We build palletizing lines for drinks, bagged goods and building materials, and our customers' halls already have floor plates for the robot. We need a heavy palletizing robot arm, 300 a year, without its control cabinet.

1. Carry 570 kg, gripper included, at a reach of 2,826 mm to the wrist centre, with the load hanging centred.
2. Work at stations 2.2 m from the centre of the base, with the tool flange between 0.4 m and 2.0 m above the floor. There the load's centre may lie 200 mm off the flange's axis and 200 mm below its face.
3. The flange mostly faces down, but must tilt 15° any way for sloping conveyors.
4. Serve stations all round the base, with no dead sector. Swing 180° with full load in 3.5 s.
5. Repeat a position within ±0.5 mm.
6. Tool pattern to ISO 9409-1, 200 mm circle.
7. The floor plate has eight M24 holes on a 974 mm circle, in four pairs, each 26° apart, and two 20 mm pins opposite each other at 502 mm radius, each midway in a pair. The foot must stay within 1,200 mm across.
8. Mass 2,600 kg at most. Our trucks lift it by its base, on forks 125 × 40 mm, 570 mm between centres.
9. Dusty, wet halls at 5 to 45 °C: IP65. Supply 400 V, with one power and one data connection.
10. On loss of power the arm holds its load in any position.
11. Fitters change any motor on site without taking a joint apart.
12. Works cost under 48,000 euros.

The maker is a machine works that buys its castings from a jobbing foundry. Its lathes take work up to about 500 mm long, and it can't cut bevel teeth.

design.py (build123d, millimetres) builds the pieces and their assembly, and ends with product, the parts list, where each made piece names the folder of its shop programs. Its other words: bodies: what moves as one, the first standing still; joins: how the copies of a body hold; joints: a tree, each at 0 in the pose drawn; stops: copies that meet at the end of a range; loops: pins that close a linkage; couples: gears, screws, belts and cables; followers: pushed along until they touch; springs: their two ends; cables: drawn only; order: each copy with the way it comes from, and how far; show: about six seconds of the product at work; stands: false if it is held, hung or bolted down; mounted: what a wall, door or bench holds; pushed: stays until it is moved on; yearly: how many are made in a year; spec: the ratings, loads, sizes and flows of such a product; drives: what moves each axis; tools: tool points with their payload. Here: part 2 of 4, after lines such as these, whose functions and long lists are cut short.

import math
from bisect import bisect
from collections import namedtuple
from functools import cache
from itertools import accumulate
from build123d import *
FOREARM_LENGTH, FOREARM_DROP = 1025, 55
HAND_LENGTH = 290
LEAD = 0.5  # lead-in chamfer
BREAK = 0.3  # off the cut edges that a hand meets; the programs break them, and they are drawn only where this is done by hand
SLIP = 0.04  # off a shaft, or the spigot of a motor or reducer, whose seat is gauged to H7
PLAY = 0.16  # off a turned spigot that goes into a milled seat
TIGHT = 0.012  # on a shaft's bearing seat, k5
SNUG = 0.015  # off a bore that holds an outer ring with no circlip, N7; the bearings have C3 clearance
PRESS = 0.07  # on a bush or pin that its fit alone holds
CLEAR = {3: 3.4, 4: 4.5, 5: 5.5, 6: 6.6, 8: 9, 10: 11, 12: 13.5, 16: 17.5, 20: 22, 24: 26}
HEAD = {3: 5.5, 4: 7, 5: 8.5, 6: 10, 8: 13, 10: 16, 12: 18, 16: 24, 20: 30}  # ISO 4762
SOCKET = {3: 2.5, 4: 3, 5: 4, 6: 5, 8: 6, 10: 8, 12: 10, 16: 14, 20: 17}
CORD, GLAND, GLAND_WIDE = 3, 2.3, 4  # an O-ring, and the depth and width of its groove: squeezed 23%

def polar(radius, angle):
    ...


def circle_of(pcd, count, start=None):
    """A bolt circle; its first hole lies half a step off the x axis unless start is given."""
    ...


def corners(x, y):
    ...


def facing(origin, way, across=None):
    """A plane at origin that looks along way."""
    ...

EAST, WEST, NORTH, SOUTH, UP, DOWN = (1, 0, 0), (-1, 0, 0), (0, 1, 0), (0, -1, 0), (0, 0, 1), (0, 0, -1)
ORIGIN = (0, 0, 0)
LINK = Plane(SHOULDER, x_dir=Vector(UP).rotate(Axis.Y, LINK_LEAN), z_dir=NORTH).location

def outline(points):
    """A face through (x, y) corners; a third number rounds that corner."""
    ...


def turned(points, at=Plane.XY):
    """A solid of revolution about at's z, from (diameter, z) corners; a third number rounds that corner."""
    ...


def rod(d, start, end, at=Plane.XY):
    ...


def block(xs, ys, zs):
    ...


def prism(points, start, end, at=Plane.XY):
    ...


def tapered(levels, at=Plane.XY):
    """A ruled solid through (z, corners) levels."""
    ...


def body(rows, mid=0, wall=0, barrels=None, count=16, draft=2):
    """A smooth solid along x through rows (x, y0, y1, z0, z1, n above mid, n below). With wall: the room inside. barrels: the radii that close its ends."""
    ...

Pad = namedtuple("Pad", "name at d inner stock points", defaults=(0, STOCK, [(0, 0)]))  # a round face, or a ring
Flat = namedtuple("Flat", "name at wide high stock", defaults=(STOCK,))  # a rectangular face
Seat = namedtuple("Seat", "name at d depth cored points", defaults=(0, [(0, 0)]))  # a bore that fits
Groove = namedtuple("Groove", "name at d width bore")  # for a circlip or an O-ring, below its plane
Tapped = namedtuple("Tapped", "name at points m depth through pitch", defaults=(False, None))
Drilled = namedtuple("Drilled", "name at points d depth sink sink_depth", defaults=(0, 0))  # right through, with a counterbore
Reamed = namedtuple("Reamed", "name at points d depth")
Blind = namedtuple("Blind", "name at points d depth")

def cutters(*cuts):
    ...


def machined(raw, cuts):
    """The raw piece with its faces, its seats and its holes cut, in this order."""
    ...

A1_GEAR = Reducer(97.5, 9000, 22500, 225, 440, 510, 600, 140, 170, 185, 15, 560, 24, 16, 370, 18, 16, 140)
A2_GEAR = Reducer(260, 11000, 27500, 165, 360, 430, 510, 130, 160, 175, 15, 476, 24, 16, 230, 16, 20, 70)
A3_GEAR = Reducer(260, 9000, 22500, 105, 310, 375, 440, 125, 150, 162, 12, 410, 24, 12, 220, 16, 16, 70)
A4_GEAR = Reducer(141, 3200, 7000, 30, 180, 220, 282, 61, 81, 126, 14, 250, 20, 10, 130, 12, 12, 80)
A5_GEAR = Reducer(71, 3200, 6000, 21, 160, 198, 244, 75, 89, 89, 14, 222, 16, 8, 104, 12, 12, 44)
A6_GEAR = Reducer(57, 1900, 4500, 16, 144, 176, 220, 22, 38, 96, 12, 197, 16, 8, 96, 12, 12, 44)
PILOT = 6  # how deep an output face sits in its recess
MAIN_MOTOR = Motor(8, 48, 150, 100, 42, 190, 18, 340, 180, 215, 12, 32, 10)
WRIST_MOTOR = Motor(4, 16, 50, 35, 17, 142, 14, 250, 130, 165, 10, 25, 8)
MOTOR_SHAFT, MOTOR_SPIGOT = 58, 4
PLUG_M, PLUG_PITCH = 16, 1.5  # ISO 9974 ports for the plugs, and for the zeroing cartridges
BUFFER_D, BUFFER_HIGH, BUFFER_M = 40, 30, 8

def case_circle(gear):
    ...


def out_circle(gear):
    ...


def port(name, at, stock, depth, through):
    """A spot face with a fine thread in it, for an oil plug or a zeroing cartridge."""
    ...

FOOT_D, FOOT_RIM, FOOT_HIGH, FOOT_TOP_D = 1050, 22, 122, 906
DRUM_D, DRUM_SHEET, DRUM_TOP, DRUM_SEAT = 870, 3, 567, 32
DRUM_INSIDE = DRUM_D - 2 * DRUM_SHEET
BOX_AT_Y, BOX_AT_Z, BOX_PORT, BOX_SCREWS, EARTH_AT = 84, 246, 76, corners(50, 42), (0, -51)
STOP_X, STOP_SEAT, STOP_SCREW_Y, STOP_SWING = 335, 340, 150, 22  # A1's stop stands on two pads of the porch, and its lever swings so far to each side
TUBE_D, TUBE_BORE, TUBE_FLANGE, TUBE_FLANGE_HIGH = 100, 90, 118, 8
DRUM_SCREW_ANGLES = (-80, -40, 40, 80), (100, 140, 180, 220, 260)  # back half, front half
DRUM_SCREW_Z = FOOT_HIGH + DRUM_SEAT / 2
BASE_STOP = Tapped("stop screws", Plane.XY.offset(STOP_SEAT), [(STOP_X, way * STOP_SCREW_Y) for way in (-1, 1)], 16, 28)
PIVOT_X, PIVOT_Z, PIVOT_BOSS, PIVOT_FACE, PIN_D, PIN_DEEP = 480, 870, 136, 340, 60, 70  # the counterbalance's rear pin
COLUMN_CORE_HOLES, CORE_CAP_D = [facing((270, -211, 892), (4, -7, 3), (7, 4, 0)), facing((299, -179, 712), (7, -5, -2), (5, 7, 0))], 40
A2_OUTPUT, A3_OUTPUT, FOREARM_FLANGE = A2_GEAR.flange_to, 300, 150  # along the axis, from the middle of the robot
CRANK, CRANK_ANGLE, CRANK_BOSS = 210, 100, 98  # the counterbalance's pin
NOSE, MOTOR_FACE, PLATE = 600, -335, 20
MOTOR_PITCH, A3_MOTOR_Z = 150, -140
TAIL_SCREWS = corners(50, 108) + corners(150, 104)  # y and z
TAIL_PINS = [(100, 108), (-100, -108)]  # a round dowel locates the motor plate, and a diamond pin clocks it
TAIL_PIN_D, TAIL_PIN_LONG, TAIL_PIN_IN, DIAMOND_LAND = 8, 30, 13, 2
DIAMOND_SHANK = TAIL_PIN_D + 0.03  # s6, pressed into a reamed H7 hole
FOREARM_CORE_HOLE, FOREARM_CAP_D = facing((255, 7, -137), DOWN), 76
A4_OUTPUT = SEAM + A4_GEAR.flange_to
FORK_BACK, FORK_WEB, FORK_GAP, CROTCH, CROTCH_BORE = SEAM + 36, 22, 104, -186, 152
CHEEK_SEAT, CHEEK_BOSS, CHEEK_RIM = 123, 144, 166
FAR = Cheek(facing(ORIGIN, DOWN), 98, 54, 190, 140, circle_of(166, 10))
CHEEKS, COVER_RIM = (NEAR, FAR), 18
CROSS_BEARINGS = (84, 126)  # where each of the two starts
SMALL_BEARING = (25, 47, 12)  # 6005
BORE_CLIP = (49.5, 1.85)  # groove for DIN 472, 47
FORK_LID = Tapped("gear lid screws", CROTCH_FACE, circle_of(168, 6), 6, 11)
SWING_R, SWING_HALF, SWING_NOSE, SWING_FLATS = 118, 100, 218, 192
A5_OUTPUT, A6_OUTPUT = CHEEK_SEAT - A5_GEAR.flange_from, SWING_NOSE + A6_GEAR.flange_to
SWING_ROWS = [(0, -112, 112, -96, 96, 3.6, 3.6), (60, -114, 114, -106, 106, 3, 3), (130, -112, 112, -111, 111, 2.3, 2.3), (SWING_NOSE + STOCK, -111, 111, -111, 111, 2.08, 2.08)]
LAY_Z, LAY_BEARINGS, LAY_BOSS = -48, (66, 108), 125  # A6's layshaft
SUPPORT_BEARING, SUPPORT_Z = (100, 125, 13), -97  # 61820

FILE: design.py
SWING_FACE = facing((SWING_NOSE, 0, 0), EAST)
SWING_A5 = Tapped("A5 reducer screws", Plane.XY.offset(A5_OUTPUT), out_circle(A5_GEAR), A5_GEAR.out_m, 24, True)
SWING_A6 = Tapped("A6 reducer screws", SWING_FACE, case_circle(A6_GEAR), A6_GEAR.case_m, 16)
SWING_PLUG, SWING_GAUGES = facing((140, -109, 0), SOUTH), [facing((-115, 0, -40), WEST), facing((140, 109, 0), NORTH)]  # A5 and A6
SWING_CUTS = [
    Seat("A5 pilot", Plane.XY.offset(A5_OUTPUT + PILOT), A5_GEAR.out_d, PILOT, 60),
    SWING_A5,
    Pad("bearing face", facing((0, 0, SUPPORT_Z), DOWN), SUPPORT_BEARING[1] + 16, 100, 4),
    Seat("support bearing", facing((0, 0, SUPPORT_Z), DOWN), SUPPORT_BEARING[1] - SNUG, SUPPORT_BEARING[2], 116),
    Pad("nose", SWING_FACE, 234, 156),
    Seat("A6 spigot", SWING_FACE, A6_GEAR.body_d, A6_GEAR.spigot + 1, A6_GEAR.body_d - 4),
    SWING_A6,
    Pad("bearing boss", facing((LAY_BOSS, 0, LAY_Z), EAST), 56, 0, 2),
    Seat("layshaft bearings", facing((LAY_BOSS, 0, LAY_Z), EAST), SMALL_BEARING[1], LAY_BOSS - LAY_BEARINGS[0], 40),
    Groove("circlip", facing((LAY_BEARINGS[1] + SMALL_BEARING[2] + BORE_CLIP[1], 0, LAY_Z), EAST), *BORE_CLIP, SMALL_BEARING[1]),
    *port("oil plug", SWING_PLUG, 4, 26, True),
    *[cut for at in SWING_GAUGES for cut in port("zeroing cartridge", at, 4, 26, True)],
]


@cache
def swing_outside():
    with BuildPart() as outside:
        add(body(SWING_ROWS, count=8))
        add(turned([(0, -SWING_HALF - 6), (2 * SWING_R - 7, -SWING_HALF - 6), (2 * SWING_R, 0), (2 * SWING_R - 7, SWING_HALF + 6), (0, SWING_HALF + 6)]))
        for cheek in CHEEKS:  # flats that pass between the cheeks
            add(turned([(0, SWING_HALF), (2 * SWING_FLATS, SWING_HALF, 4), (2 * SWING_FLATS + 20, SWING_HALF + 14), (0, SWING_HALF + 14)], cheek.side), mode=Mode.SUBTRACT)
    return outside.part


@cache
def swing_room():
    lay = facing((0, 0, LAY_Z), EAST)
    with BuildPart() as room:
        add(turned([(0, -140), (116, -140), (116, -78), (200, -84, 10), (200, A5_OUTPUT - 24, 10), (60, A5_OUTPUT - 24), (60, A5_OUTPUT + PILOT),
                    (A5_GEAR.body_d + 8, A5_OUTPUT + PILOT, 4), (A5_GEAR.body_d + 8, 140), (0, 140)]))
        add(turned([(0, 119), (A6_GEAR.body_d - 4, 119, 6), (A6_GEAR.body_d - 4, SWING_NOSE + 50), (0, SWING_NOSE + 50)], Plane.YZ))
        add(turned([(0, LAY_BEARINGS[0] - 3), (68, LAY_BEARINGS[0] - 3, 3), (68, 112), (54, LAY_BOSS + 2), (0, LAY_BOSS + 2)], lay), mode=Mode.SUBTRACT)
        add(rod(40, 40, 140, lay))
    return room.part


def make_swing_housing():
    with BuildPart() as housing:
        add(swing_outside())
        add(swing_room(), mode=Mode.SUBTRACT)
    return machined(housing.part, SWING_CUTS)


# Round: where it starts along z, then its outside and its inside as (diameter, where that ends). Grooves, on its outside: (diameter, from, width).
Round = namedtuple("Round", "start outer inner grooves", defaults=((), ()))
Spur = namedtuple("Spur", "module teeth start end")  # 20 degrees; a tooth lies on +x
BACKLASH = 0.1  # off each wheel
KEY_HIGH, KEY_SUNK, HUB_KEYWAY = {8: 7, 10: 8}, {8: 4, 10: 5}, 3.3  # DIN 6885, by the key's width
KEY, MAIN_KEY, KEY_LONG, KEY_SHORT, MAIN_KEY_LONG = 8, 10, 25, 20, 32
SHAFT, MAIN_SHAFT = WRIST_MOTOR.shaft_d, MAIN_MOTOR.shaft_d
SHAFT_CLIP, PIN_CLIP = (23.9, 1.3), (19, 1.3)  # grooves for DIN 471, 25 and 20
SET_M, SET_LONG = 6, 6


def contour(start, steps, inside=False):
    """The (diameter, z) corners of stepped diameters, with a lead-in on each edge that stands out."""
    points, sign, z = [], -1 if inside else 1, start
    for k, (d, end) in enumerate(steps):
        before = k == 0 or sign * (d - steps[k - 1][0]) > 2 * LEAD
        after = k == len(steps) - 1 or sign * (d - steps[k + 1][0]) > 2 * LEAD
        broken = d - sign * 2 * LEAD
        points += [(broken, z), (d, z + LEAD)] if d and before else [(d, z)]
        points += [(d, end - LEAD), (broken, end)] if d and after else [(d, end)]
        z = end
    return points


def blank(shape):
    end = shape.outer[-1][1]
    with BuildPart() as piece:
        add(turned(contour(shape.start, shape.outer) + contour(shape.start, shape.inner or [(0, end)], True)[::-1]))
        for d, start, width in shape.grooves:
            add(rod(d + 12, start, start + width) - rod(d, start, start + width), mode=Mode.SUBTRACT)
    return piece.part


def tip(gear):
    return gear.module * (gear.teeth + 2)


def tooth_gaps(gear):
    """What the hob takes out."""
    m, pitch, step = gear.module, gear.module * gear.teeth / 2, 360 / gear.teeth
    base, root, top = pitch * math.cos(math.radians(20)), pitch - 1.25 * m, pitch + 1.1 * m
    involute = lambda r: math.tan(a := math.acos(min(base / r, 1))) - a
    half = lambda r: math.degrees((math.pi * m / 2 - BACKLASH) / (2 * pitch) + involute(pitch) - involute(r))
    low = max(root + 0.4 * m, base)
    foot = min(half(low) + math.degrees(0.12 * m / root), 0.47 * step)
    edges = []
    for k in range(gear.teeth):
        flank = lambda way: [polar(r, k * step + way * half(r)) for r in (low, (low + top) / 2, top)]
        left, right, before, after = flank(-1), flank(1), polar(root, k * step - foot), polar(root, k * step + foot)
        edges += [Edge.make_line(before, left[0]), Edge.make_three_point_arc(*left), Edge.make_line(left[2], right[2]), Edge.make_three_point_arc(*right[::-1]),
                  Edge.make_line(right[0], after), Edge.make_line(after, polar(root, (k + 1) * step - foot))]
    return Solid.extrude(Pos(0, 0, gear.start - 0.01) * Face(Wire.make_circle(top + 3), [Wire(edges)]), (0, 0, gear.end - gear.start + 0.02))


def hub_keyway(bore, width, start, end):
    return block((0, bore / 2 + HUB_KEYWAY), (-width / 2, width / 2), (start - 1, end + 1))


def key_seat(d, width, z):
    """On the floor of a shaft's keyway, with x along the shaft."""
    return facing((d / 2 - KEY_SUNK[width], 0, z), EAST, UP)


def set_screw_hole(hub, bore, z):
    return Tapped("set screw", facing((hub / 2, 0, z), EAST), [(0, 0)], SET_M, (hub - bore) / 2, True)


def set_screw_seat(bore, z):
    return facing((bore / 2 + 3 + SET_LONG, 0, z), EAST).location


# Hub: a turned blank, its teeth, its keyway (bore, width, from, to) and its holes.
Hub = namedtuple("Hub", "shape gear keyway cuts", defaults=(None, None, ()))


def hub_piece(hub):
    with BuildPart() as piece:
        add(machined(blank(hub.shape), hub.cuts))
        if hub.keyway:
            add(hub_keyway(*hub.keyway), mode=Mode.SUBTRACT)
        if hub.gear:
            add(tooth_gaps(hub.gear), mode=Mode.SUBTRACT)
    return piece.part


# Shaft: a turned or sawn blank, and its keyways as (diameter, width, length, middle).
Shaft = namedtuple("Shaft", "shape keys")


def shaft_piece(shaft):
    with BuildPart() as piece:
        add(blank(shaft.shape))
        for d, width, long, z in shaft.keys:
            with BuildSketch(key_seat(d, width, z)):
                SlotOverall(long, width)
            extrude(amount=KEY_HIGH[width], mode=Mode.SUBTRACT)
    return piece.part


def keys_of(shaft):
    return [key_seat(d, width, z).location for d, width, _, z in shaft.keys]


# ---------------------------------------------------------------- A1: pinion (z from its hub's end), wheel, guide tube
A1_SLEEVE_TOP, A1_SLEEVE_SPIGOT, A1_SLEEVE_BORE = A1_GEAR.length + 10, 122, TUBE_D + 6
A1_PINION_TEETH, A1_WHEEL_TEETH = Spur(3, 30, 24, 56), Spur(3, 80, 0, 30)
A1_PINION_AT, A1_PINION_SET = 20, 12  # below the motor's face
A1_PINION = Hub(Round(0, [(56, 24), (tip(A1_PINION_TEETH), 56)], [(MAIN_SHAFT, 56)]), A1_PINION_TEETH, (MAIN_SHAFT, MAIN_KEY, 0, 56),
                [set_screw_hole(56, MAIN_SHAFT, A1_PINION_SET)])
A1_WHEEL_SCREWS = Drilled("sleeve screws", Plane.XY.offset(30), circle_of(146, 8), CLEAR[8], 30, 15, 9)
A1_WHEEL = Hub(Round(0, [(tip(A1_WHEEL_TEETH), 30)], [(A1_SLEEVE_SPIGOT, 30)]), A1_WHEEL_TEETH, None, [A1_WHEEL_SCREWS])
GUIDE_TUBE = Round(-22, [(TUBE_D + PRESS, -TUBE_FLANGE_HIGH), (TUBE_FLANGE, -0.2), (TUBE_D, 268)], [(TUBE_BORE, 268)])  # z from the base's top


def make_a1_pinion():
    return hub_piece(A1_PINION)


def make_a1_wheel():
    return hub_piece(A1_WHEEL)


def make_guide_tube():
    return blank(GUIDE_TUBE)


# ---------------------------------------------------------------- A1: dragged stop (from its pin: y up, z outward)
# The column's lug lays the lever over against one buffer or the other, so that A1 can turn more than once round.
STOP_THICK, STOP_SOLE, STOP_PIN_D = 40, -20, 20
STOP_EAR, STOP_HORN, STOP_NOTCH = (166, 22), (134, 144), 64  # how far out and how high; the floor between the horns
LEVER_LONG, LEVER_SLOT, LEVER_LEG, STOP_BUFFER_AT = 196, (22, 100), 14, 150  # the slot: half width, and where it ends
LEVER_HALF, STOP_FLANK = LEVER_SLOT[0] + LEVER_LEG, STOP_THICK / 2 + BUFFER_HIGH
LEVER_LEANS = [Rot(0, 0, -way * STOP_SWING) for way in (1, -1)]
A1_STOPS = [Plane(lean * facing((way * STOP_FLANK, STOP_BUFFER_AT, 0), (-way, 0, 0)).location) for lean, way in zip(LEVER_LEANS, (1, -1))]
BRACKET_SCREWS = Drilled("stop screws", facing((0, STOP_EAR[1], 0), NORTH), [(way * STOP_SCREW_Y, 0) for way in (-1, 1)], CLEAR[BASE_STOP.m], STOP_EAR[1] - STOP_SOLE, 26, 2)
BRACKET_CUTS = [BRACKET_SCREWS, Drilled("pin", Plane.XY.offset(STOP_THICK / 2), [(0, 0)], STOP_PIN_D, STOP_THICK),
                *[Tapped("buffer stud", at, [(0, 0)], BUFFER_M, 22) for at in A1_STOPS]]
LEVER_FLAT, LEVER_HOLE = facing(ORIGIN, WEST, UP), Drilled("pin", Plane.XY.offset(LEVER_HALF), [(0, 0)], STOP_PIN_D, 2 * LEVER_HALF)
STOP_PIN = Round(-LEVER_HALF - 6, [(STOP_PIN_D - PLAY, LEVER_HALF), (26, LEVER_HALF + 4)], (), [(PIN_CLIP[0], -LEVER_HALF - 1 - PIN_CLIP[1], PIN_CLIP[1])])


def mirrored(half):
    return half + [(-x, *rest) for x, *rest in half[::-1]]


def bracket_outline(sole=STOP_SOLE):
    swing = math.radians(STOP_SWING)
    flank = lambda y: STOP_FLANK / math.cos(swing) + y * math.tan(swing)
    (ear, ear_top), (horn_back, top) = STOP_EAR, STOP_HORN
    return mirrored([(ear, sole), (ear, ear_top), (horn_back, ear_top, 2.5), (horn_back, top, 4), (flank(top), top, 4), (flank(STOP_NOTCH), STOP_NOTCH, 12)])


def lever_outline():
    slot, crotch = LEVER_SLOT
    return mirrored([(slot, crotch, 6), (slot, STOP_SOLE), (LEVER_HALF, STOP_SOLE), (LEVER_HALF, crotch + 12, 10), (slot, crotch + 28, 10), (slot, LEVER_LONG, 4)])


def make_stop_bracket():
    with BuildPart() as bracket:
        add(prism(bracket_outline(), -STOP_THICK / 2, STOP_THICK / 2))
    return machined(bracket.part, BRACKET_CUTS)


def make_stop_lever():
    with BuildPart() as lever:
        add(prism(lever_outline(), -STOP_THICK / 2, STOP_THICK / 2, LEVER_FLAT))
    return machined(lever.part, [LEVER_HOLE])


def make_stop_pin():
    return blank(STOP_PIN)


# ---------------------------------------------------------------- A3: coupling and input shaft (z from the motor's face)
A3_SOCKET = A3_OUTPUT - A3_GEAR.length - A3_MOTOR_Z  # the mouth of the reducer's input
A3_COUPLING_SETS = (32, 80)
A3_COUPLING = Hub(Round(6, [(54, 100)], [(MAIN_SHAFT, 100)]), None, (MAIN_SHAFT, MAIN_KEY, 6, 100), [set_screw_hole(54, MAIN_SHAFT, z) for z in A3_COUPLING_SETS])
A3_SHAFT = Shaft(Round(MOTOR_SHAFT + 2, [(MAIN_SHAFT - SLIP, A3_SOCKET + 40)]), [(MAIN_SHAFT, MAIN_KEY, MAIN_KEY_LONG, z) for z in (A3_COUPLING_SETS[1], A3_SOCKET + 20)])


def make_a3_coupling():
    return hub_piece(A3_COUPLING)


def make_a3_input_shaft():
    return shaft_piece(A3_SHAFT)


# ---------------------------------------------------------------- wrist drive in the forearm (z forward from the motors' face)
A5_PLANE, A4_PLANE, TAIL_FACE_WIDTH = 24, 52, 22
A4_TUBE, A5_TUBE = (60, 48), (40, 28)
PLATE_BEARING = (105, 130, 13)  # 61821
A6_SHAFT_BEARING = (SHAFT, 37, 7)  # 61805, in the nose of A5's bevel pinion
A4_SET, A5_SET, A6_SET, PINION_SET = 134, 110, 76, 29
WRIST_AT = FOREARM_LENGTH - MOTOR_FACE  # the wrist centre
A4_SOCKET = WRIST_AT + A4_OUTPUT - A4_GEAR.length
WRIST_PINION_TEETH = Spur(2.5, 45, 0, TAIL_FACE_WIDTH)
A4_WHEEL_TEETH, A5_WHEEL_TEETH = (Spur(2.5, 75, z, z + TAIL_FACE_WIDTH) for z in (A4_PLANE, A5_PLANE))
WRIST_PINION_LONG = A4_WHEEL_TEETH.end - A5_PLANE
WRIST_PINION = Hub(Round(0, [(tip(WRIST_PINION_TEETH), TAIL_FACE_WIDTH), (50, WRIST_PINION_LONG)], [(SHAFT, WRIST_PINION_LONG)]), WRIST_PINION_TEETH,
                   (SHAFT, KEY, 0, WRIST_PINION_LONG), [set_screw_hole(50, SHAFT, PINION_SET)])
A4_WHEEL = Hub(Round(A4_PLANE, [(tip(A4_WHEEL_TEETH), A4_WHEEL_TEETH.end), (102, 142), (88, 148), (80 + TIGHT, 164)], [(82, 128), (A4_TUBE[0], 164)]), A4_WHEEL_TEETH,
               (A4_TUBE[0], KEY, 128, 164), [set_screw_hole(102, A4_TUBE[0], A4_SET)])
A5_WHEEL = Hub(Round(PLATE - PLATE_BEARING[2], [(PLATE_BEARING[0] + TIGHT, PLATE), (112, A5_PLANE), (tip(A5_WHEEL_TEETH), A5_WHEEL_TEETH.end), (66, 125)],
                     [(51, 93), (A5_TUBE[0], 125)]), A5_WHEEL_TEETH,
               (A5_TUBE[0], KEY, 93, 125), [set_screw_hole(66, A5_TUBE[0], A5_SET)])
A6_COUPLING = Hub(Round(6, [(44, 90)], [(SHAFT, 90)]), None, (SHAFT, KEY, 6, 90), [set_screw_hole(44, SHAFT, A6_SET)])
A4_SHAFT = Shaft(Round(129, [(A4_TUBE[0] - SLIP, 170), (A4_TUBE[0], A4_SOCKET - 6), (A4_TUBE[0] - SLIP, A4_SOCKET + 34)], [(A4_TUBE[1], A4_SOCKET + 34)]),
                 [(A4_TUBE[0], KEY, KEY_LONG, z) for z in (144, A4_SOCKET + 18)])
A5_SHAFT = Shaft(Round(94, [(A5_TUBE[0] - SLIP, 130), (A5_TUBE[0], WRIST_AT - 346), (A5_TUBE[0] - SLIP, WRIST_AT - 304)], [(A5_TUBE[1], WRIST_AT - 304)]),
                 [(A5_TUBE[0], KEY, KEY_LONG, z) for z in (A5_SET, WRIST_AT - 322)])
A6_SHAFT = Shaft(Round(MOTOR_SHAFT + 2, [(SHAFT - SLIP, 96), (SHAFT, WRIST_AT - 305), (SHAFT - SLIP, WRIST_AT - 187)]),
                 [(SHAFT, KEY, KEY_LONG, z) for z in (A6_SET, WRIST_AT - 203)])
MOTOR_PLATE, PLATE_HOLE = (462, 254, 72), 122  # high, wide, corner
PLATE_FACE = facing(ORIGIN, DOWN)
PLATE_MOTORS = [(k * MOTOR_PITCH, 0) for k in (1, -1, 0)]  # A4, A5, A6
PLATE_SCREWS = Drilled("plate screws", PLATE_FACE, TAIL_SCREWS, CLEAR[8], PLATE, 15, 9)
PLATE_TAPS = Tapped("motor screws", PLATE_FACE, [(x + u, v) for x, _ in PLATE_MOTORS for u, v in circle_of(WRIST_MOTOR.pcd, 4)], WRIST_MOTOR.m, PLATE, True)
PLATE_CUTS = [Seat("motor spigots", PLATE_FACE, WRIST_MOTOR.spigot, PLATE + 0.5, PLATE_HOLE, PLATE_MOTORS[:2]),
              Seat("A6 motor spigot", PLATE_FACE, WRIST_MOTOR.spigot, MOTOR_SPIGOT + 0.5, PLATE_HOLE),
              PLATE_SCREWS, PLATE_TAPS, Reamed("pins", PLATE_FACE, TAIL_PINS, TAIL_PIN_D, PLATE + 1),
              Seat("A5 wheel bearing", Plane.XY.offset(PLATE), PLATE_BEARING[1] - SNUG, PLATE_BEARING[2], PLATE_HOLE)]


def make_wrist_pinion():
    return hub_piece(WRIST_PINION)


def make_a4_wheel():
    return hub_piece(A4_WHEEL)


def make_a5_wheel():
    return hub_piece(A5_WHEEL)


def make_a6_coupling():
    return hub_piece(A6_COUPLING)


def make_a4_drive_tube():
    return shaft_piece(A4_SHAFT)


def make_a5_drive_tube():
    return shaft_piece(A5_SHAFT)


def make_a6_drive_shaft():
    return shaft_piece(A6_SHAFT)


def motor_plate_blank():
    with BuildPart() as plate:
        with BuildSketch():
            RectangleRounded(*MOTOR_PLATE)
            with Locations(*PLATE_MOTORS):
                Circle(PLATE_HOLE / 2, mode=Mode.SUBTRACT)
        extrude(amount=PLATE)
    return plate.part


def make_motor_plate():
    return machined(motor_plate_blank(), PLATE_CUTS)


# ---------------------------------------------------------------- gears in the wrist (z from the outer bearing's face)
GEAR_FACE = CROSS_BEARINGS[1] + SMALL_BEARING[2]
GEAR_HUB, GEAR_END, COLLAR = 9, 27, 31
CHEEK_PINION_TEETH, IDLER_TEETH, CHEEK_WHEEL_TEETH = (Spur(2.5, teeth, GEAR_HUB, GEAR_END) for teeth in (36, 52, 60))
A6_SPUR_TEETH = Spur(2, 24, GEAR_HUB, GEAR_END)
CHEEK_PINION, CHEEK_WHEEL, A6_SPUR = (Hub(Round(0, [(COLLAR - 1, 3), (40, GEAR_HUB), (tip(teeth), GEAR_END)], [(SHAFT, GEAR_END)]), teeth, (SHAFT, KEY, 0, GEAR_END))
                                      for teeth in (CHEEK_PINION_TEETH, CHEEK_WHEEL_TEETH, A6_SPUR_TEETH))
IDLER_BEARING = (20, 47, 14)  # 6204
IDLER = Hub(Round(GEAR_HUB, [(tip(IDLER_TEETH), GEAR_END)], [(IDLER_BEARING[1] - SNUG, GEAR_HUB + IDLER_BEARING[2]), (40, GEAR_END)]), IDLER_TEETH)
IDLER_FOOT = 20.04  # s6, pressed into a reamed H7 hole
IDLER_PIN = Round(CHEEK_BOSS - GEAR_FACE - 22, [(IDLER_FOOT, CHEEK_BOSS - GEAR_FACE), (26, GEAR_HUB), (20 + TIGHT, GEAR_END + 1)], (),
                  [(PIN_CLIP[0], GEAR_HUB + IDLER_BEARING[2], PIN_CLIP[1])])
AXLE_BEARING = 100  # where the trunnion's inner bearing starts


def gear_shaft(inner_bearing, bevel_seat, bevel_key):
    """A shaft with a collar between two bearings, a bevel gear's seat at one end and a spur gear's at the other."""
    seat, wide = inner_bearing - GEAR_FACE, SMALL_BEARING[2]
    shape = Round(seat - bevel_seat, [(SHAFT + TIGHT, seat + wide), (COLLAR, -wide), (SHAFT + TIGHT, GEAR_END + 4)], (), [(SHAFT_CLIP[0], GEAR_END, SHAFT_CLIP[1])])
    return Shaft(shape, [(SHAFT, KEY, KEY_SHORT, seat - bevel_key), (SHAFT, KEY, KEY_SHORT, GEAR_END / 2)])


CROSS_SHAFT, A6_AXLE = gear_shaft(CROSS_BEARINGS[0], 42, 27), gear_shaft(AXLE_BEARING, 23, 11.5)
TRUNNION_SCREWS = Drilled("flange screws", Plane.XY.offset(CHEEK_SEAT + 14), FAR.screws, CLEAR[8], 14)
TRUNNION = Hub(Round(-SUPPORT_Z - SUPPORT_BEARING[2], [(SUPPORT_BEARING[0] + TIGHT, -SUPPORT_Z), (107, FORK_GAP + 4), (FAR.spigot - PLAY, CHEEK_SEAT),
                                                       (FAR.flange, CHEEK_SEAT + 14), (62, CHEEK_BOSS - 1)],
                     [(80, 96), (40, AXLE_BEARING), (SMALL_BEARING[1], CHEEK_BOSS - 1)]), None, None,
               [TRUNNION_SCREWS, Groove("circlip", Plane.XY.offset(GEAR_FACE + BORE_CLIP[1]), *BORE_CLIP, SMALL_BEARING[1])])
LID_SCREWS = Drilled("lid screws", Plane.XY.offset(9), FORK_LID.points, CLEAR[6], 9, 11, 6)
LID_FLATS = [Flat("flat for A5", facing((way * 82, 0, 0), (way, 0, 0)), 110, 40, 10) for way in (1, -1)]  # the swing housing passes here at the ends of its travel
GEAR_LID = Hub(Round(-8, [(CROTCH_BORE - PLAY, 0), (184, 9)], [(62 - SNUG, 4), (54, 6), (0, 9)]), None, None, [LID_SCREWS, *LID_FLATS])
# ISO 9409-1-200: eleven M12 threads and a 12 H7 pin hole on a circle of 200, and a 125 H7 recess
FLANGE_D, FLANGE_RIM, FLANGE_CIRCLE, FLANGE_RECESS = 244, 24, circle_of(200, 12, 0), (125, 8)
FLANGE_SCREWS = Drilled("A6 reducer screws", Plane.XY.offset(HAND_LENGTH - FLANGE_RECESS[1]), out_circle(A6_GEAR), CLEAR[12], HAND_LENGTH - FLANGE_RECESS[1] - A6_OUTPUT, 20, 13)
TOOL_FLANGE = Hub(Round(A6_OUTPUT - PILOT, [(176, HAND_LENGTH - FLANGE_RIM), (FLANGE_D, HAND_LENGTH)],
                        [(A6_GEAR.out_d, A6_OUTPUT), (0, HAND_LENGTH - FLANGE_RECESS[1]), (FLANGE_RECESS[0], HAND_LENGTH)]), None, None,
                  [FLANGE_SCREWS, Tapped("tool screws", Plane.XY.offset(HAND_LENGTH), FLANGE_CIRCLE[1:], 12, FLANGE_RIM, True),
                   Reamed("tool pin", Plane.XY.offset(HAND_LENGTH), FLANGE_CIRCLE[:1], 12, 14)])


def make_cheek_pinion():
    return hub_piece(CHEEK_PINION)


def make_cheek_idler():
    return hub_piece(IDLER)


def make_cheek_wheel():
    return hub_piece(CHEEK_WHEEL)


def make_a6_spur_gear():
    return hub_piece(A6_SPUR)


def make_idler_pin():
    return blank(IDLER_PIN)


def make_gear_shaft():
    return shaft_piece(CROSS_SHAFT)


def make_a6_axle():
    return shaft_piece(A6_AXLE)


def make_trunnion():
    return hub_piece(TRUNNION)


def make_gear_lid():
    return hub_piece(GEAR_LID)


def make_tool_flange():
    return hub_piece(TOOL_FLANGE)


# ---------------------------------------------------------------- caps on the core holes, and zeroing cartridges
CAP_RING = -7  # the middle of the O-ring that seals a cap and keeps it in
FOREARM_CAP, CORE_CAP = (Round(-12, [(d + 0.1, 0), (head, 4)], [(d - 10, -1), (0, 4)], [(d - 2 * GLAND, CAP_RING - GLAND_WIDE / 2, GLAND_WIDE)])
                         for d, head in ((FOREARM_CAP_D, 92), (CORE_CAP_D, 52)))
# A cartridge only seats the zeroing probe; the sprung gauge pin in it and the notch that this falls into are left out
CARTRIDGE = Round(-12, [(PLUG_M, 0), (22, 6)], (), [(PLUG_M - 2.2, -3, 3)])
CARTRIDGE_SOCKET = (8, 6)  # across flats, deep
CARTRIDGE_BORE = Blind("probe's bore", Plane.XY.offset(6), [(0, 0)], CARTRIDGE_SOCKET[0], 10)


def make_forearm_cap():
    return blank(FOREARM_CAP)


def make_core_cap():
    return blank(CORE_CAP)


def make_zeroing_cartridge():
    across, deep = CARTRIDGE_SOCKET
    with BuildPart() as cartridge:
        add(machined(blank(CARTRIDGE), [CARTRIDGE_BORE]))
        with BuildSketch(CARTRIDGE_BORE.at):
            RegularPolygon(across / 2 + 0.05, 6, major_radius=False)
        extrude(amount=-deep, mode=Mode.SUBTRACT)
    return cartridge.part


# ================================================================ counterbalance (z along it, from its rear pin)
# The oil lies round the rod, and reaches both accumulators through the manifold block; the room behind the piston breathes through the cap.
CYLINDER_Y, EYE_BEARING, EYE_ABUTMENT = PIVOT_FACE + 30, (50, 90, 28), 58  # BS2-2210-2RS, and the shoulders that clear its seals
REAR_PIN, FRONT_PIN = Vector(PIVOT_X, CYLINDER_Y, PIVOT_Z), (LINK * Pos(*polar(CRANK, CRANK_ANGLE), CYLINDER_Y)).position
CYLINDER = Plane(REAR_PIN, x_dir=(FRONT_PIN - REAR_PIN).cross(Vector(SOUTH)), z_dir=FRONT_PIN - REAR_PIN).location  # x is up
CYLINDER_LONG = (FRONT_PIN - REAR_PIN).length
BORE, BARREL_D, ROD_D, ROD_LONG = 80, 100, 45, 540
ROD_LEAD, ROD_LEAD_ANGLE, ROD_LEAD_R = 3, 18, 2  # ISO 3601-2 lead-in at each end, for the seals and the bellows
ROD_SPANNER, ROD_FLAT_LONG = 36, 16  # flats that hold the rod while its eye and its piston are tightened; they never pass the seal
ROD_TIP_D = ROD_D - 2 * ROD_LEAD * math.tan(math.radians(ROD_LEAD_ANGLE))
EYE_R, EYE_FOOT, EYE_HALF, EYE_THICK, EYE_CLIP = 64, 86, 30, 50, (93.5, 3.15)
CAP_FACE, CAP_SPIGOT, BARREL_END, BLOCK_AT, BLOCK_THICK = 110, 122, 488, 478, 60
PISTON_LONG, PISTON_RECESS, TIE_RODS, ACCUMULATOR_AT = 44, 12, circle_of(126, 4), 146
ROD_END = CYLINDER_LONG - EYE_FOOT
PISTON_AT = ROD_END - ROD_LONG + PISTON_RECESS - PISTON_LONG
EYE_OUTLINE = [(EYE_FOOT, -EYE_HALF), (EYE_FOOT, EYE_HALF), (42, EYE_R, 20), (-EYE_R, EYE_R, EYE_R - 1), (-EYE_R, -EYE_R, EYE_R - 1), (42, -EYE_R, 20)]
EYE_NIPPLE = facing((0, EYE_R, 0), NORTH)
EYE_CUTS = [Seat("bearing", Plane.XY.offset(EYE_THICK / 2), EYE_BEARING[1], (EYE_THICK + EYE_BEARING[2]) / 2, 80),
            Groove("circlip", Plane.XY.offset(EYE_BEARING[2] / 2 + EYE_CLIP[1]), *EYE_CLIP, EYE_BEARING[1]),
            Tapped("stud", facing((EYE_FOOT, 0, 0), EAST), [(0, 0)], 20, 24), Tapped("grease nipple", EYE_NIPPLE, [(0, 0)], 6, 20, True)]
CAP_SCREW_SEAT, CAP_VENT = CAP_SPIGOT - 21, facing((0, 33, EYE_FOOT), DOWN)
CYLINDER_CAP = Hub(Round(EYE_FOOT, [(158, CAP_FACE), (BORE - SLIP, CAP_SPIGOT)], [(CLEAR[20], CAP_SCREW_SEAT), (33, CAP_SPIGOT)]), None, None,
                   [Drilled("tie rods", Plane.XY.offset(CAP_FACE), TIE_RODS, CLEAR[16], CAP_FACE - EYE_FOOT), Tapped("breather", CAP_VENT, [(0, 0)], 6, 8),
                    Drilled("air way", CAP_VENT, [(0, 0)], 4, CAP_SPIGOT - EYE_FOOT)])
PISTON_SEAL, WEAR_RING, PISTON_RING = (70, 18, 8), (77, 32, 6), PISTON_LONG - PISTON_RECESS / 2
PISTON = Hub(Round(0, [(BORE - 0.4, PISTON_LONG)], [(33, 21), (CLEAR[20], PISTON_LONG - PISTON_RECESS), (ROD_D + SLIP, PISTON_LONG)], [PISTON_SEAL, WEAR_RING]), None, None,
             [Groove("O-ring", Plane.XY.offset(PISTON_RING + GLAND_WIDE / 2), ROD_D + 2 * GLAND, GLAND_WIDE, ROD_D + SLIP)])
ROD_THREADS = [Tapped("piston screw", facing(ORIGIN, DOWN), [(0, 0)], 20, 38), Tapped("eye stud", Plane.XY.offset(ROD_LONG), [(0, 0)], 20, 38)]
ROD_FLATS = [Flat("spanner flat", facing((way * ROD_SPANNER / 2, 0, ROD_LONG), (way, 0, 0)), ROD_D + 5, 2 * ROD_FLAT_LONG, (ROD_D - ROD_SPANNER) / 2) for way in (1, -1)]
GUIDE_D, GUIDE_END, GUIDE_RING, ROD_SEAL = 60, BLOCK_AT + BLOCK_THICK + 18, BARREL_END + 18, (ROD_D, 55, 7)
GUIDE_BORE = ROD_D + 0.16  # pressing closes it by 0.06, and the rod's chrome takes 0.04
ROD_GUIDE = Round(BARREL_END, [(65, BARREL_END + 6), (GUIDE_D + PRESS, GUIDE_END)], [(ROD_SEAL[1], BARREL_END + ROD_SEAL[2] + 0.5), (GUIDE_BORE, GUIDE_END)],
                  [(GUIDE_D - 2 * GLAND, GUIDE_RING - GLAND_WIDE / 2, GLAND_WIDE)])
BLOCK_OUTLINE = [(way * x, way * y, r) for way in (1, -1) for x, y, r in ((182, -32, 8), (182, 32, 8), (66, 32, 16), (66, 66, 16), (-66, 66, 16), (-66, 32, 16))]
BLOCK_BACK, GALLERY = facing((0, 0, BLOCK_AT), DOWN), BLOCK_AT + 28
BLOCK_ENDS, BLOCK_GAUGE = [facing((way * 182, 0, GALLERY), (way, 0, 0)) for way in (1, -1)], facing((105, 32, GALLERY), NORTH)
BLOCK_TIES = Tapped("tie rods", BLOCK_BACK, TIE_RODS, 16, 30)
BLOCK_PORTS = Tapped("accumulators", BLOCK_BACK, [(ACCUMULATOR_AT, 0), (-ACCUMULATOR_AT, 0)], 22, 19, False, 1.5)
BLOCK_SEAL = Pad("O-ring groove", facing((0, 0, BARREL_END + 2.3), DOWN), 94, 86, 2.3)
BLOCK_CUTS = [Seat("barrel", BLOCK_BACK, BARREL_D + 0.2, BARREL_END - BLOCK_AT), Seat("guide's collar", facing((0, 0, BARREL_END), DOWN), 65.5, 6),
              Seat("guide", facing((0, 0, BARREL_END + 6), DOWN), GUIDE_D, BLOCK_THICK - 15), BLOCK_TIES, BLOCK_PORTS, BLOCK_SEAL,
              Blind("oil ways", facing((0, 0, BARREL_END), DOWN), [(36.5, 0), (-36.5, 0)], 6, GALLERY - BARREL_END + 2),
              *[cut for at in BLOCK_ENDS for cut in (Blind("gallery", at, [(0, 0)], PLUG_M - PLUG_PITCH, 143), Tapped("plug", at, [(0, 0)], PLUG_M, 16, False, PLUG_PITCH))],
              Tapped("gauge", BLOCK_GAUGE, [(0, 0)], PLUG_M, 20, False, PLUG_PITCH)]
PIN_COLLAR = CYLINDER_Y - PIVOT_FACE - EYE_BEARING[2] / 2
PIN_END = PIN_COLLAR + EYE_BEARING[2] - 0.5
PIVOT_PIN = Hub(Round(-PIN_DEEP, [(PIN_D + PRESS, PIN_COLLAR - 4), (EYE_ABUTMENT, PIN_COLLAR), (EYE_BEARING[0] + TIGHT, PIN_END)]), None, None,
                [Tapped("plate screw", Plane.XY.offset(PIN_END), [(0, 0)], 12, 24)])  # it is pressed down to its seat's floor
RETAINER = (EYE_ABUTMENT, CLEAR[12], 6)  # outside, hole, thick


def make_cylinder_eye():
    with BuildPart() as eye:
        add(prism(EYE_OUTLINE, -EYE_THICK / 2, EYE_THICK / 2))
        Cylinder(EYE_CUTS[0].cored / 2, EYE_THICK, mode=Mode.SUBTRACT)
    return machined(eye.part, EYE_CUTS)


def make_cylinder_cap():
    return hub_piece(CYLINDER_CAP)


def make_cylinder_barrel():
    with BuildPart() as tube:
        with BuildSketch(Plane.XY.offset(CAP_FACE)):
            Circle(BARREL_D / 2)
            Circle(BORE / 2, mode=Mode.SUBTRACT)
        extrude(amount=BARREL_END - CAP_FACE)
    return tube.part


def make_manifold_block():
    with BuildPart() as manifold:
        add(prism(BLOCK_OUTLINE, BLOCK_AT, BLOCK_AT + BLOCK_THICK))
    return machined(manifold.part, BLOCK_CUTS)


def make_rod_guide():
    return blank(ROD_GUIDE)


def make_piston():
    return hub_piece(PISTON)

def make_piston_rod():
    with BuildPart() as bar:
        add(turned([(0, 0), (ROD_TIP_D, 0), (ROD_D, ROD_LEAD, ROD_LEAD_R), (ROD_D, ROD_LONG - ROD_LEAD, ROD_LEAD_R), (ROD_TIP_D, ROD_LONG), (0, ROD_LONG)]))
    return machined(bar.part, ROD_THREADS + ROD_FLATS)


def make_pivot_pin():
    return hub_piece(PIVOT_PIN)


def make_retaining_plate():
    with BuildPart() as plate:
        with BuildSketch():
            Circle(RETAINER[0] / 2)
            Circle(RETAINER[1] / 2, mode=Mode.SUBTRACT)
        extrude(amount=RETAINER[2])
    return plate.part


# ================================================================ drum, connector boxes and resolver board
DRUM_GAP, DRUM_NOTCH = 0.1, (27, 156, 334)  # degrees at each seam; half angle, bottom and top of the window for the boxes
BOX, BOX_WALL, BOX_FLOOR, LID_THICK = (160, 136, 92), 7, 8, 4
GASKET, GASKET_FITTED = 1.5, 1.25
LID_POINTS, BOARD_POINTS, STANDOFF = corners(71, 59), corners(56, 24), 30
BOARD = (124, 60, 1.6)
DATA_PLUG, PLUGS_APART, PLUG_TOP = (-53.5, 0.5), 40.5, 10  # Micro-Fit 3.0 headers, by their middles
RESOLVER_PLUGS = [(k * PLUGS_APART, y) for y in (22.5, -21.5) for k in (-1, 0, 1)]  # A1 to A6
BOX_HOLES = Drilled("box screws", Plane.XY.offset(BOX_FLOOR), BOX_SCREWS, CLEAR[6], BOX_FLOOR)
BOX_EARTH = Drilled("earth screw", facing((*EARTH_AT, 0), DOWN), [(0, 0)], CLEAR[6], BOX_FLOOR)
BOX_LID = Tapped("lid screws", Plane.XY.offset(BOX[2]), LID_POINTS, 5, 12)
BOX_BOARD = Tapped("standoffs", BOX_HOLES.at, BOARD_POINTS, 4, BOX_FLOOR, True)
BOX_CUTS = [Flat("back", facing(ORIGIN, DOWN), BOX[0] + 8, BOX[1] + 8, 2), Flat("rim", BOX_LID.at, BOX[0] + 8, BOX[1] + 8, 2),
            Seat("cable port", facing(ORIGIN, DOWN), BOX_PORT, BOX_FLOOR + 1), BOX_HOLES, BOX_EARTH, BOX_LID, BOX_BOARD]
MOTOR_SOCKET = (112, 35, corners(65, 16))  # size 24 B housing: cut-out and screws
DATA_SOCKET = (22, corners(12.5, 12.5))  # M23 flange socket: hole and screws


def drum_half(middle, angles, notch=False):
    with BuildPart() as half:
        with BuildSketch(Plane.XZ):
            with Locations((DRUM_INSIDE / 2, FOOT_HIGH)):
                Rectangle(DRUM_SHEET, DRUM_TOP - FOOT_HIGH, align=Align.MIN)
        revolve(axis=Axis.Z, revolution_arc=180 - 2 * DRUM_GAP)
        add([rod(CLEAR[6], -5, 5, facing((*polar(DRUM_D / 2, a), DRUM_SCREW_Z), (*polar(1, a), 0), UP)) for a in (angle - middle + 90 - DRUM_GAP for angle in angles)],
            mode=Mode.SUBTRACT)
        if notch:
            spread, low, high = DRUM_NOTCH
            add(prism([(0, 0), polar(DRUM_D, 90 - DRUM_GAP - spread), polar(DRUM_D, 90 - DRUM_GAP + spread)], low, high), mode=Mode.SUBTRACT)
        skin = half.faces().sort_by(SortBy.AREA)[-1]
        chamfer([edge for wire in skin.wires() if wire.length > 100 for edge in wire.edges()], BREAK)  # linished
    return half.part


def make_front_drum():
    return drum_half(180, DRUM_SCREW_ANGLES[1])


def make_back_drum():
    return drum_half(0, DRUM_SCREW_ANGLES[0], True)


def box_outside():
    return tapered([(z, [(x, y, 10) for x, y in corners(BOX[0] / 2 - less, BOX[1] / 2 - less)]) for z, less in ((-2, 2), (BOX[2] + 2, 0))])


def box_opening(less=0):
    """The inside's outline, with a boss in each corner for the lid's screws."""
    x, y = BOX[0] / 2 - BOX_WALL - less, BOX[1] / 2 - BOX_WALL - less
    quarter = [(x, y - 10, 2), (x - 10, y - 10, 6), (x - 10, y, 2)]
    return [(a * u, b * v, r) for a, b in corners(1, 1) for u, v, r in quarter[::a * b]]


def box_room():
    return tapered([(BOX_FLOOR, box_opening(2.5)), (BOX[2] + 30, box_opening(-0.8))])


def make_connector_box():
    with BuildPart() as box:
        add(box_outside())
        add(box_room(), mode=Mode.SUBTRACT)
    return machined(box.part, BOX_CUTS)


def make_lid_gasket():
    with BuildPart() as gasket:
        with BuildSketch():
            RectangleRounded(BOX[0], BOX[1], 10)
            add(outline(box_opening()), mode=Mode.SUBTRACT)
            with Locations(*LID_POINTS):
                Circle(CLEAR[5] / 2, mode=Mode.SUBTRACT)
        extrude(amount=GASKET)
    return gasket.part


def socket_screws(points):
    return Tapped("socket screws", Plane.XY.offset(LID_THICK), points, 4, LID_THICK, True)


def box_lid(cut_out, points):
    with BuildPart() as lid:
        with BuildSketch():
            RectangleRounded(BOX[0], BOX[1], 10)
            add(cut_out, mode=Mode.SUBTRACT)
            with Locations(*LID_POINTS):
                Circle(CLEAR[5] / 2, mode=Mode.SUBTRACT)
        extrude(amount=LID_THICK)
    return machined(lid.part, [socket_screws(points)])


def make_motor_lid():
    return box_lid(outline([(x, y, 3) for x, y in corners(MOTOR_SOCKET[0] / 2, MOTOR_SOCKET[1] / 2)]), MOTOR_SOCKET[2])


def make_data_lid():
    return box_lid(Face(Wire.make_circle(DATA_SOCKET[0] / 2)), DATA_SOCKET[1])


def make_resolver_board():
    with BuildPart() as board:
        with BuildSketch():
            Rectangle(*BOARD[:2])
            with Locations(*BOARD_POINTS):
                Circle(4.3 / 2, mode=Mode.SUBTRACT)
        extrude(amount=BOARD[2])
    return board.part


# ================================================================ bought parts
def solid_of(*shapes, less=()):
    with BuildPart() as part:
        add(list(shapes))
        if less:
            add(list(less), mode=Mode.SUBTRACT)
    return part.part


def annulus(inner, outer, start, end):
    return turned([(inner, start), (outer, start), (outer, end), (inner, end)])


def hexagon(across, start, end):
    return prism([polar(across / math.sqrt(3), 60 * k) for k in range(6)], start, end)


@cache
def make_screw(m, length):  # ISO 4762
    return solid_of(turned([(0, -length), (m - 1, -length), (m, 0.5 - length), (m, 0), (HEAD[m], 0), (HEAD[m], 0.9 * m), (HEAD[m] - 0.2 * m, m), (0, m)]),
                    less=[hexagon(SOCKET[m], 0.45 * m, m)])


def make_button_screw():  # ISO 7380 M6 x 12
    return solid_of(turned([(0, -12), (5, -12), (6, -11.5), (6, 0), (10.5, 0), (10.5, 0.5), (8.6, 2.3, 3), (4.8, 3.3), (0, 3.3)]), less=[hexagon(4, 1.3, 4)])


def make_set_screw():  # ISO 4026 M6 x 6
    return solid_of(turned([(0, -SET_LONG), (4.8, -SET_LONG), (SET_M, 0.6 - SET_LONG), (SET_M, 0), (0, 0)]), less=[hexagon(3, -3, 0)])


def make_nut():  # ISO 4032 M16
    return solid_of(hexagon(24, 0, 14.8), less=[rod(16, 0, 15)])


def make_stud(m, length):
    return solid_of(rod(m, -length, 0))


def make_dowel(d, length):  # ISO 2338
    return solid_of(turned([(0, 0), (d - 1.6, 0), (d, 0.8), (d, length - 0.8), (d - 1.6, length), (0, length)]))


def make_diamond_pin():
    """Its shank is round; its head is relieved to two lands, which look along y."""
    r, half = TAIL_PIN_D / 2, DIAMOND_LAND / 2
    head = rod(TAIL_PIN_D - SLIP, TAIL_PIN_IN, TAIL_PIN_LONG) & prism([(0.7 * r, 0), (half, r), (-half, r), (-0.7 * r, 0), (-half, -r), (half, -r)], TAIL_PIN_IN, TAIL_PIN_LONG)
    with BuildPart() as pin:
        add([rod(DIAMOND_SHANK, 0, TAIL_PIN_IN), head])
        add(make_dowel(DIAMOND_SHANK, TAIL_PIN_LONG), mode=Mode.INTERSECT)
    return pin.part


@cache
def make_key(width, long):  # DIN 6885 A
    with BuildPart() as key:
        with BuildSketch():
            SlotOverall(long, width)
        extrude(amount=KEY_HIGH[width])
    return key.part


def make_shaft_circlip(groove, thick, lug, back, gap, hole=2, wide=4):  # DIN 471
    inner_r, across = groove / 2, gap / 2 + wide / 2
    with BuildPart() as clip:
        with BuildSketch() as flat:
            with Locations((0, 0.2 * back)):
                Circle(inner_r + 0.8 * back)
            with Locations((-across, -0.6 * inner_r), (across, -0.6 * inner_r)):
                Rectangle(wide, inner_r + lug, align=(Align.CENTER, Align.MAX))
            Circle(inner_r + lug, mode=Mode.INTERSECT)
            Circle(inner_r, mode=Mode.SUBTRACT)
            Rectangle(gap, inner_r + 2 * lug, align=(Align.CENTER, Align.MAX), mode=Mode.SUBTRACT)
            fillet(flat.vertices(), 0.15 * back)
            with Locations(*[(side * across, -math.sqrt((inner_r + lug - hole) ** 2 - across ** 2)) for side in (-1, 1)]):
                Circle(hole / 2, mode=Mode.SUBTRACT)
        extrude(amount=thick)
    return clip.part


def make_bore_circlip(groove, thick, lug, back, gap, hole):  # DIN 472
    outer_r = groove / 2
    reach, across = outer_r - lug + hole, gap / 2 + hole
    turn = math.asin(across / reach)
    with BuildPart() as clip:
        with BuildSketch() as flat:
            Circle(outer_r + back)
            with Locations((0, -0.2 * back)):
                Circle(outer_r - 0.8 * back, mode=Mode.SUBTRACT)
            with Locations(Rot(0, 0, math.degrees(turn)) * Pos(-gap / 4, -outer_r)):
                Rectangle(2 * hole + gap / 2, 2 * lug)
            mirror(about=Plane.YZ)
            Circle(outer_r, mode=Mode.INTERSECT)
            Rectangle(gap, 2 * outer_r, align=(Align.CENTER, Align.MAX), mode=Mode.SUBTRACT)
            fillet(flat.vertices(), 0.2 * back)
            with Locations(*[(side * across, -reach * math.cos(turn)) for side in (-1, 1)]):
                Circle(hole / 2, mode=Mode.SUBTRACT)
        extrude(amount=thick)
    return clip.part


def ball_row(bore, outside, wide, play=0):  # drawn as one ring with the outer race
    return Solid.make_torus((bore + outside) / 4, 0.14 * (outside - bore) + play, Plane.XY.offset(wide / 2))


@cache
def make_inner_ring(bore, outside, wide):
    return solid_of(annulus(bore, round(bore + 0.32 * (outside - bore), 1), 0, wide), less=[ball_row(bore, outside, wide, 0.15)])


@cache
def make_outer_ring(bore, outside, wide):
    return solid_of(annulus(round(bore + 0.32 * (outside - bore), 1) + 0.5, outside, 0, wide), ball_row(bore, outside, wide))


def make_lip_seal(shaft, outside, high):
    lip, wall = shaft - 0.14 * (outside - shaft), max(2, (outside - shaft) / 5 - 1)
    case, sleeve = outside - 1.5 * wall, shaft + 1.5 * wall
    return solid_of(turned([(shaft + 1, 0), (outside, 0), (outside, high), (case, high), (case, wall), (sleeve, wall), (sleeve, high - 2), (lip, high - 2),
                            (lip, high - 2 - wall)]))


def port_stud():  # ISO 9974-2 M16 x 1.5, with its sealing ring under the collar
    return turned([(0, -12), (14, -12), (PLUG_M, -11), (PLUG_M, -2.25), (13.6, -2.25), (13.6, 0), (22, 0), (22, 5), (0, 5)])


def make_oil_plug():
    return solid_of(port_stud(), less=[hexagon(8, -2.5, 5)])


def make_filling_valve():
    return solid_of(port_stud(), hexagon(22, 5, 13), turned([(0, 13), (16, 13), (16, 18), (20, 18), (20, 36, 2), (0, 36)]), less=[rod(4, -12, 4)])


def make_relief_valve():
    """It blows off through its end."""
    return solid_of(port_stud(), hexagon(22, 5, 15), turned([(0, 15), (20, 15), (20, 42, 1), (0, 42)]), less=[rod(4, -12, 4), rod(8, 34, 43)])


def make_breather():
    return solid_of(turned([(0, -6), (6, -6), (6, 4), (7.5, 4), (6, 12), (0, 12)]), hexagon(8, 0, 4), less=[rod(3, -6, 8)])


def make_buffer():
    return solid_of(turned([(0, -20), (BUFFER_M, -20), (BUFFER_M, 0), (BUFFER_D, 0), (BUFFER_D, BUFFER_HIGH, 6), (0, BUFFER_HIGH)]))


def make_grease_nipple():  # DIN 71412 A M6
    return solid_of(turned([(0, -5), (6, -5), (6, 3), (4, 5), (6.5, 8), (3, 11), (0, 11)]), hexagon(7, 0, 3))


def make_standoff():
    return solid_of(hexagon(7, 0, STANDOFF), rod(4, -6, 0), less=[rod(4, STANDOFF - 10, STANDOFF)])


# ---------------------------------------------------------------- reducers: case, output carrier, two main bearings, lip seal, O-ring and input
def main_bearing(gear):
    """Its bore, outside and width, and where the two of them start."""
    wide = round(gear.out_d / 20) + 2
    return gear.out_d - 1.5 * wide, gear.out_d + 0.6 * wide, wide, (22, gear.length - wide - 14)


def o_ring_at(gear):
    return gear.flange_from - 7 if gear is A5_GEAR else gear.flange_to + 6


A2_MOTOR_FACE = A2_GEAR.length + 30
REDUCER_THREADS = {gear: Tapped("output", facing(ORIGIN, DOWN), out_circle(gear), gear.out_m, 1.5 * gear.out_m + 4) for gear in (A1_GEAR, A2_GEAR, A3_GEAR, A4_GEAR, A6_GEAR)}
A2_MOTOR_THREADS = Tapped("motor", Plane.XY.offset(A2_MOTOR_FACE), circle_of(MAIN_MOTOR.pcd, 4), MAIN_MOTOR.m, 20)
A5_THROUGH = Drilled("output", Plane.XY.offset(A5_GEAR.length - 1), out_circle(A5_GEAR), CLEAR[12], A5_GEAR.length, 20, 16)
A1_SLEEVE_THREADS = Tapped("wheel", Plane.XY.offset(A1_SLEEVE_TOP), A1_WHEEL_SCREWS.points, 8, 12, True)


def make_reducer_case(gear):
    _, outside, wide, (first, second) = main_bearing(gear)
    body_d, mouth, end = gear.body_d - SLIP, gear.out_d + 14, gear.flange_to + gear.spigot
    back = [(body_d, gear.flange_to), (body_d, end - 1), (body_d - 2, end)] if gear.length > gear.flange_to else []
    back += [(body_d - 10, end), (body_d - 10, gear.length)] if gear.length > end else []
    inside = [(outside, gear.length), (outside, second), (outside - 6, second), (outside - 6, first + wide), (outside, first + wide), (outside, first - 1), (mouth, first - 1),
              (mouth, PILOT + 4)]
    with BuildPart() as case:
        add(turned([(body_d - 2, PILOT + 4), (body_d, PILOT + 5), (body_d, gear.flange_from), (gear.flange_d, gear.flange_from), (gear.flange_d, gear.flange_to), *back, *inside]))
        add(annulus(body_d - 2 * GLAND, body_d + 1, o_ring_at(gear) - GLAND_WIDE / 2, o_ring_at(gear) + GLAND_WIDE / 2), mode=Mode.SUBTRACT)
        with Locations(*case_circle(gear)):
            add(rod(CLEAR[gear.case_m], gear.flange_from, gear.flange_to), mode=Mode.SUBTRACT)
        if gear is A2_GEAR:  # its motor flange
            add(turned([(80, gear.length - 1), (outside + 10, gear.length - 1), (outside + 10, gear.length), (350, gear.length), (340, A2_MOTOR_FACE),
                        (MAIN_MOTOR.spigot, A2_MOTOR_FACE),
                        (MAIN_MOTOR.spigot, A2_MOTOR_FACE - 6), (80, A2_MOTOR_FACE - 6)]))
            add(cutters(A2_MOTOR_THREADS), mode=Mode.SUBTRACT)
    return case.part


def make_reducer_carrier(gear):
    bore, _, wide, (first, second) = main_bearing(gear)
    out_d, core, top = gear.out_d - SLIP, gear.core_d, gear.length - 3
    way = {A1_GEAR: A1_SLEEVE_BORE, A4_GEAR: A4_TUBE[1] + 2}.get(gear, 0)
    inside = [(core - 6, top), (core - 6, top - 8), (core + 0.1, top - 8), (core + 0.1, 30), *([(way, 30), (way, 0)] if way else [(0, 30), (0, 0)])]
    with BuildPart() as carrier:
        add(turned([(out_d - 2, 0), (out_d, 1), (out_d, first - 0.05), (bore - 0.06, first - 0.05), (bore - 0.06, second + wide + 0.05), (out_d - 4, second + wide + 0.05),
                    (out_d - 4, top), *inside]))
        add(cutters(A5_THROUGH if gear is A5_GEAR else REDUCER_THREADS[gear]), mode=Mode.SUBTRACT)
    return carrier.part


def make_reducer_bearing(gear):
    bore, outside, wide, _ = main_bearing(gear)
    return solid_of(annulus(bore, outside, 0, wide))


def make_reducer_seal(gear):
    return make_lip_seal(gear.out_d - SLIP, gear.out_d + 14, 8)


def make_o_ring(bore):
    return solid_of(Solid.make_torus((bore + CORD) / 2, CORD / 2))


def make_reducer_input(gear):
    """The sun gear's shaft, in its bearing in the carrier."""
    core, top = gear.core_d, gear.length
    journal = [(core, 30.1), (core, top - 11.1), (core - 7, top - 11.1)]
    with BuildPart() as shaft:
        if gear is A1_GEAR:
            add(turned([(A1_SLEEVE_BORE, 30.1), *journal, (core - 7, top - 2), (168, top - 2), (168, A1_SLEEVE_TOP), (A1_SLEEVE_SPIGOT - SLIP, A1_SLEEVE_TOP),
                        (A1_SLEEVE_SPIGOT - SLIP, A1_SLEEVE_TOP + 10), (A1_SLEEVE_BORE, A1_SLEEVE_TOP + 10)]))
            add(cutters(A1_SLEEVE_THREADS), mode=Mode.SUBTRACT)
        elif gear in (A5_GEAR, A6_GEAR):
            seat = top + 1
            add(turned([(0, 30.1), *journal, (core - 7, seat), (SHAFT, seat), (SHAFT, seat + GEAR_END + 4), (0, seat + GEAR_END + 4)]))
            add(annulus(SHAFT_CLIP[0], SHAFT + 1, seat + GEAR_END, seat + GEAR_END + SHAFT_CLIP[1]), mode=Mode.SUBTRACT)
            add(make_key(KEY, KEY_SHORT).moved(key_seat(SHAFT, KEY, seat + GEAR_END / 2).location))
        else:
            bore, key, way, mouth, deep = {A2_GEAR: (MAIN_SHAFT, MAIN_KEY, 0, A2_MOTOR_FACE - 10, 50), A3_GEAR: (MAIN_SHAFT, MAIN_KEY, 0, top, 42),
                                           A4_GEAR: (A4_TUBE[0], KEY, A4_TUBE[1], top, 35)}[gear]
            add(turned([(way, 30.1), *journal, (core - 7, mouth), (bore, mouth), (bore, mouth - deep), (way, mouth - deep)]))
            add(hub_keyway(bore, key, mouth - deep + 1, mouth), mode=Mode.SUBTRACT)
    return shaft.part


# ---------------------------------------------------------------- motors: housing with stator, rotor, brake and resolver
def motor_parts(motor):
    """Where stator, brake and resolver end, and the rotor's diameter."""
    return round(0.64 * motor.length), round(0.84 * motor.length), motor.length - 8, round(0.55 * motor.size)


def motor_plugs(motor):
    """The mouths of its power and its resolver plug, which look toward the flange."""
    return [(motor.size / 2 + 20, way * 21, round(0.62 * motor.length)) for way in (1, -1)]


@cache
def make_motor_housing(motor):
    stator, brake, resolver, rotor = motor_parts(motor)
    half, notch, journal = motor.size / 2, motor.pcd / math.sqrt(8) - HEAD[motor.m] / 2 - 4, motor.shaft_d + 8.1
    with BuildPart() as housing:
        with BuildSketch():
            RectangleRounded(motor.size, motor.size, 12)
            with Locations(*circle_of(motor.pcd, 4)):
                Circle(CLEAR[motor.m] / 2, mode=Mode.SUBTRACT)
        extrude(amount=motor.flange)
        add(rod(motor.spigot - SLIP, -MOTOR_SPIGOT, 0))
        quarter = [(half - 2, notch - 4, 4), (notch, notch, 10), (notch - 4, half - 2, 4)]
        add(prism([(a * u, b * v, r) for a, b in corners(1, 1) for u, v, r in quarter[::a * b]], motor.flange, stator + 6))
        add(turned([(0, stator), (motor.size - 10, stator), (motor.size - 10, brake + 6, 6), (0.8 * motor.size, brake + 6), (0.78 * motor.size, motor.length, 8),
                    (30, motor.length), (28, motor.length + 3), (0, motor.length + 3)]))
        for (x, y, z), d in zip(motor_plugs(motor), (32, 26)):
            add(rod(d, z, z + 62, Plane.XY.shift_origin((x, y, 0))))
            add(block((half - 16, x), (y - 11, y + 11), (z + 34, z + 58)))
        add(turned([(0, -MOTOR_SPIGOT), (journal, -MOTOR_SPIGOT), (journal, motor.flange + 8), (rotor + 2, motor.flange + 8), (rotor + 2, stator - 12), (journal, stator - 12),
                    (journal, stator + 8),
                    (motor.size - 30, stator + 8), (motor.size - 30, brake - 2), (0.45 * motor.size, brake - 2), (0.45 * motor.size, resolver), (0, resolver)]), mode=Mode.SUBTRACT)
    return housing.part


@cache
def make_motor_rotor(motor):
    stator, brake, resolver, rotor = motor_parts(motor)
    shaft, journal = motor.shaft_d - 0.01, motor.shaft_d + 8
    with BuildPart() as part:
        add(turned([(0, -MOTOR_SHAFT), (shaft - 2, -MOTOR_SHAFT), (shaft, 1 - MOTOR_SHAFT), (shaft, -3.9), (journal, -3.9), (journal, motor.flange + 8.1),
                    (rotor, motor.flange + 8.1),
                    (rotor, stator - 12.1), (journal, stator - 12.1), (journal, brake), (20, brake), (20, resolver - 4), (0, resolver - 4)]))
        add(make_key(motor.key, 40).moved(key_seat(motor.shaft_d, motor.key, 23 - MOTOR_SHAFT).location))
    return part.part


@cache
def make_motor_brake(motor):
    stator, brake, _, _ = motor_parts(motor)
    return solid_of(annulus(motor.shaft_d + 8.5, motor.size - 30, stator + 8, brake - 2))
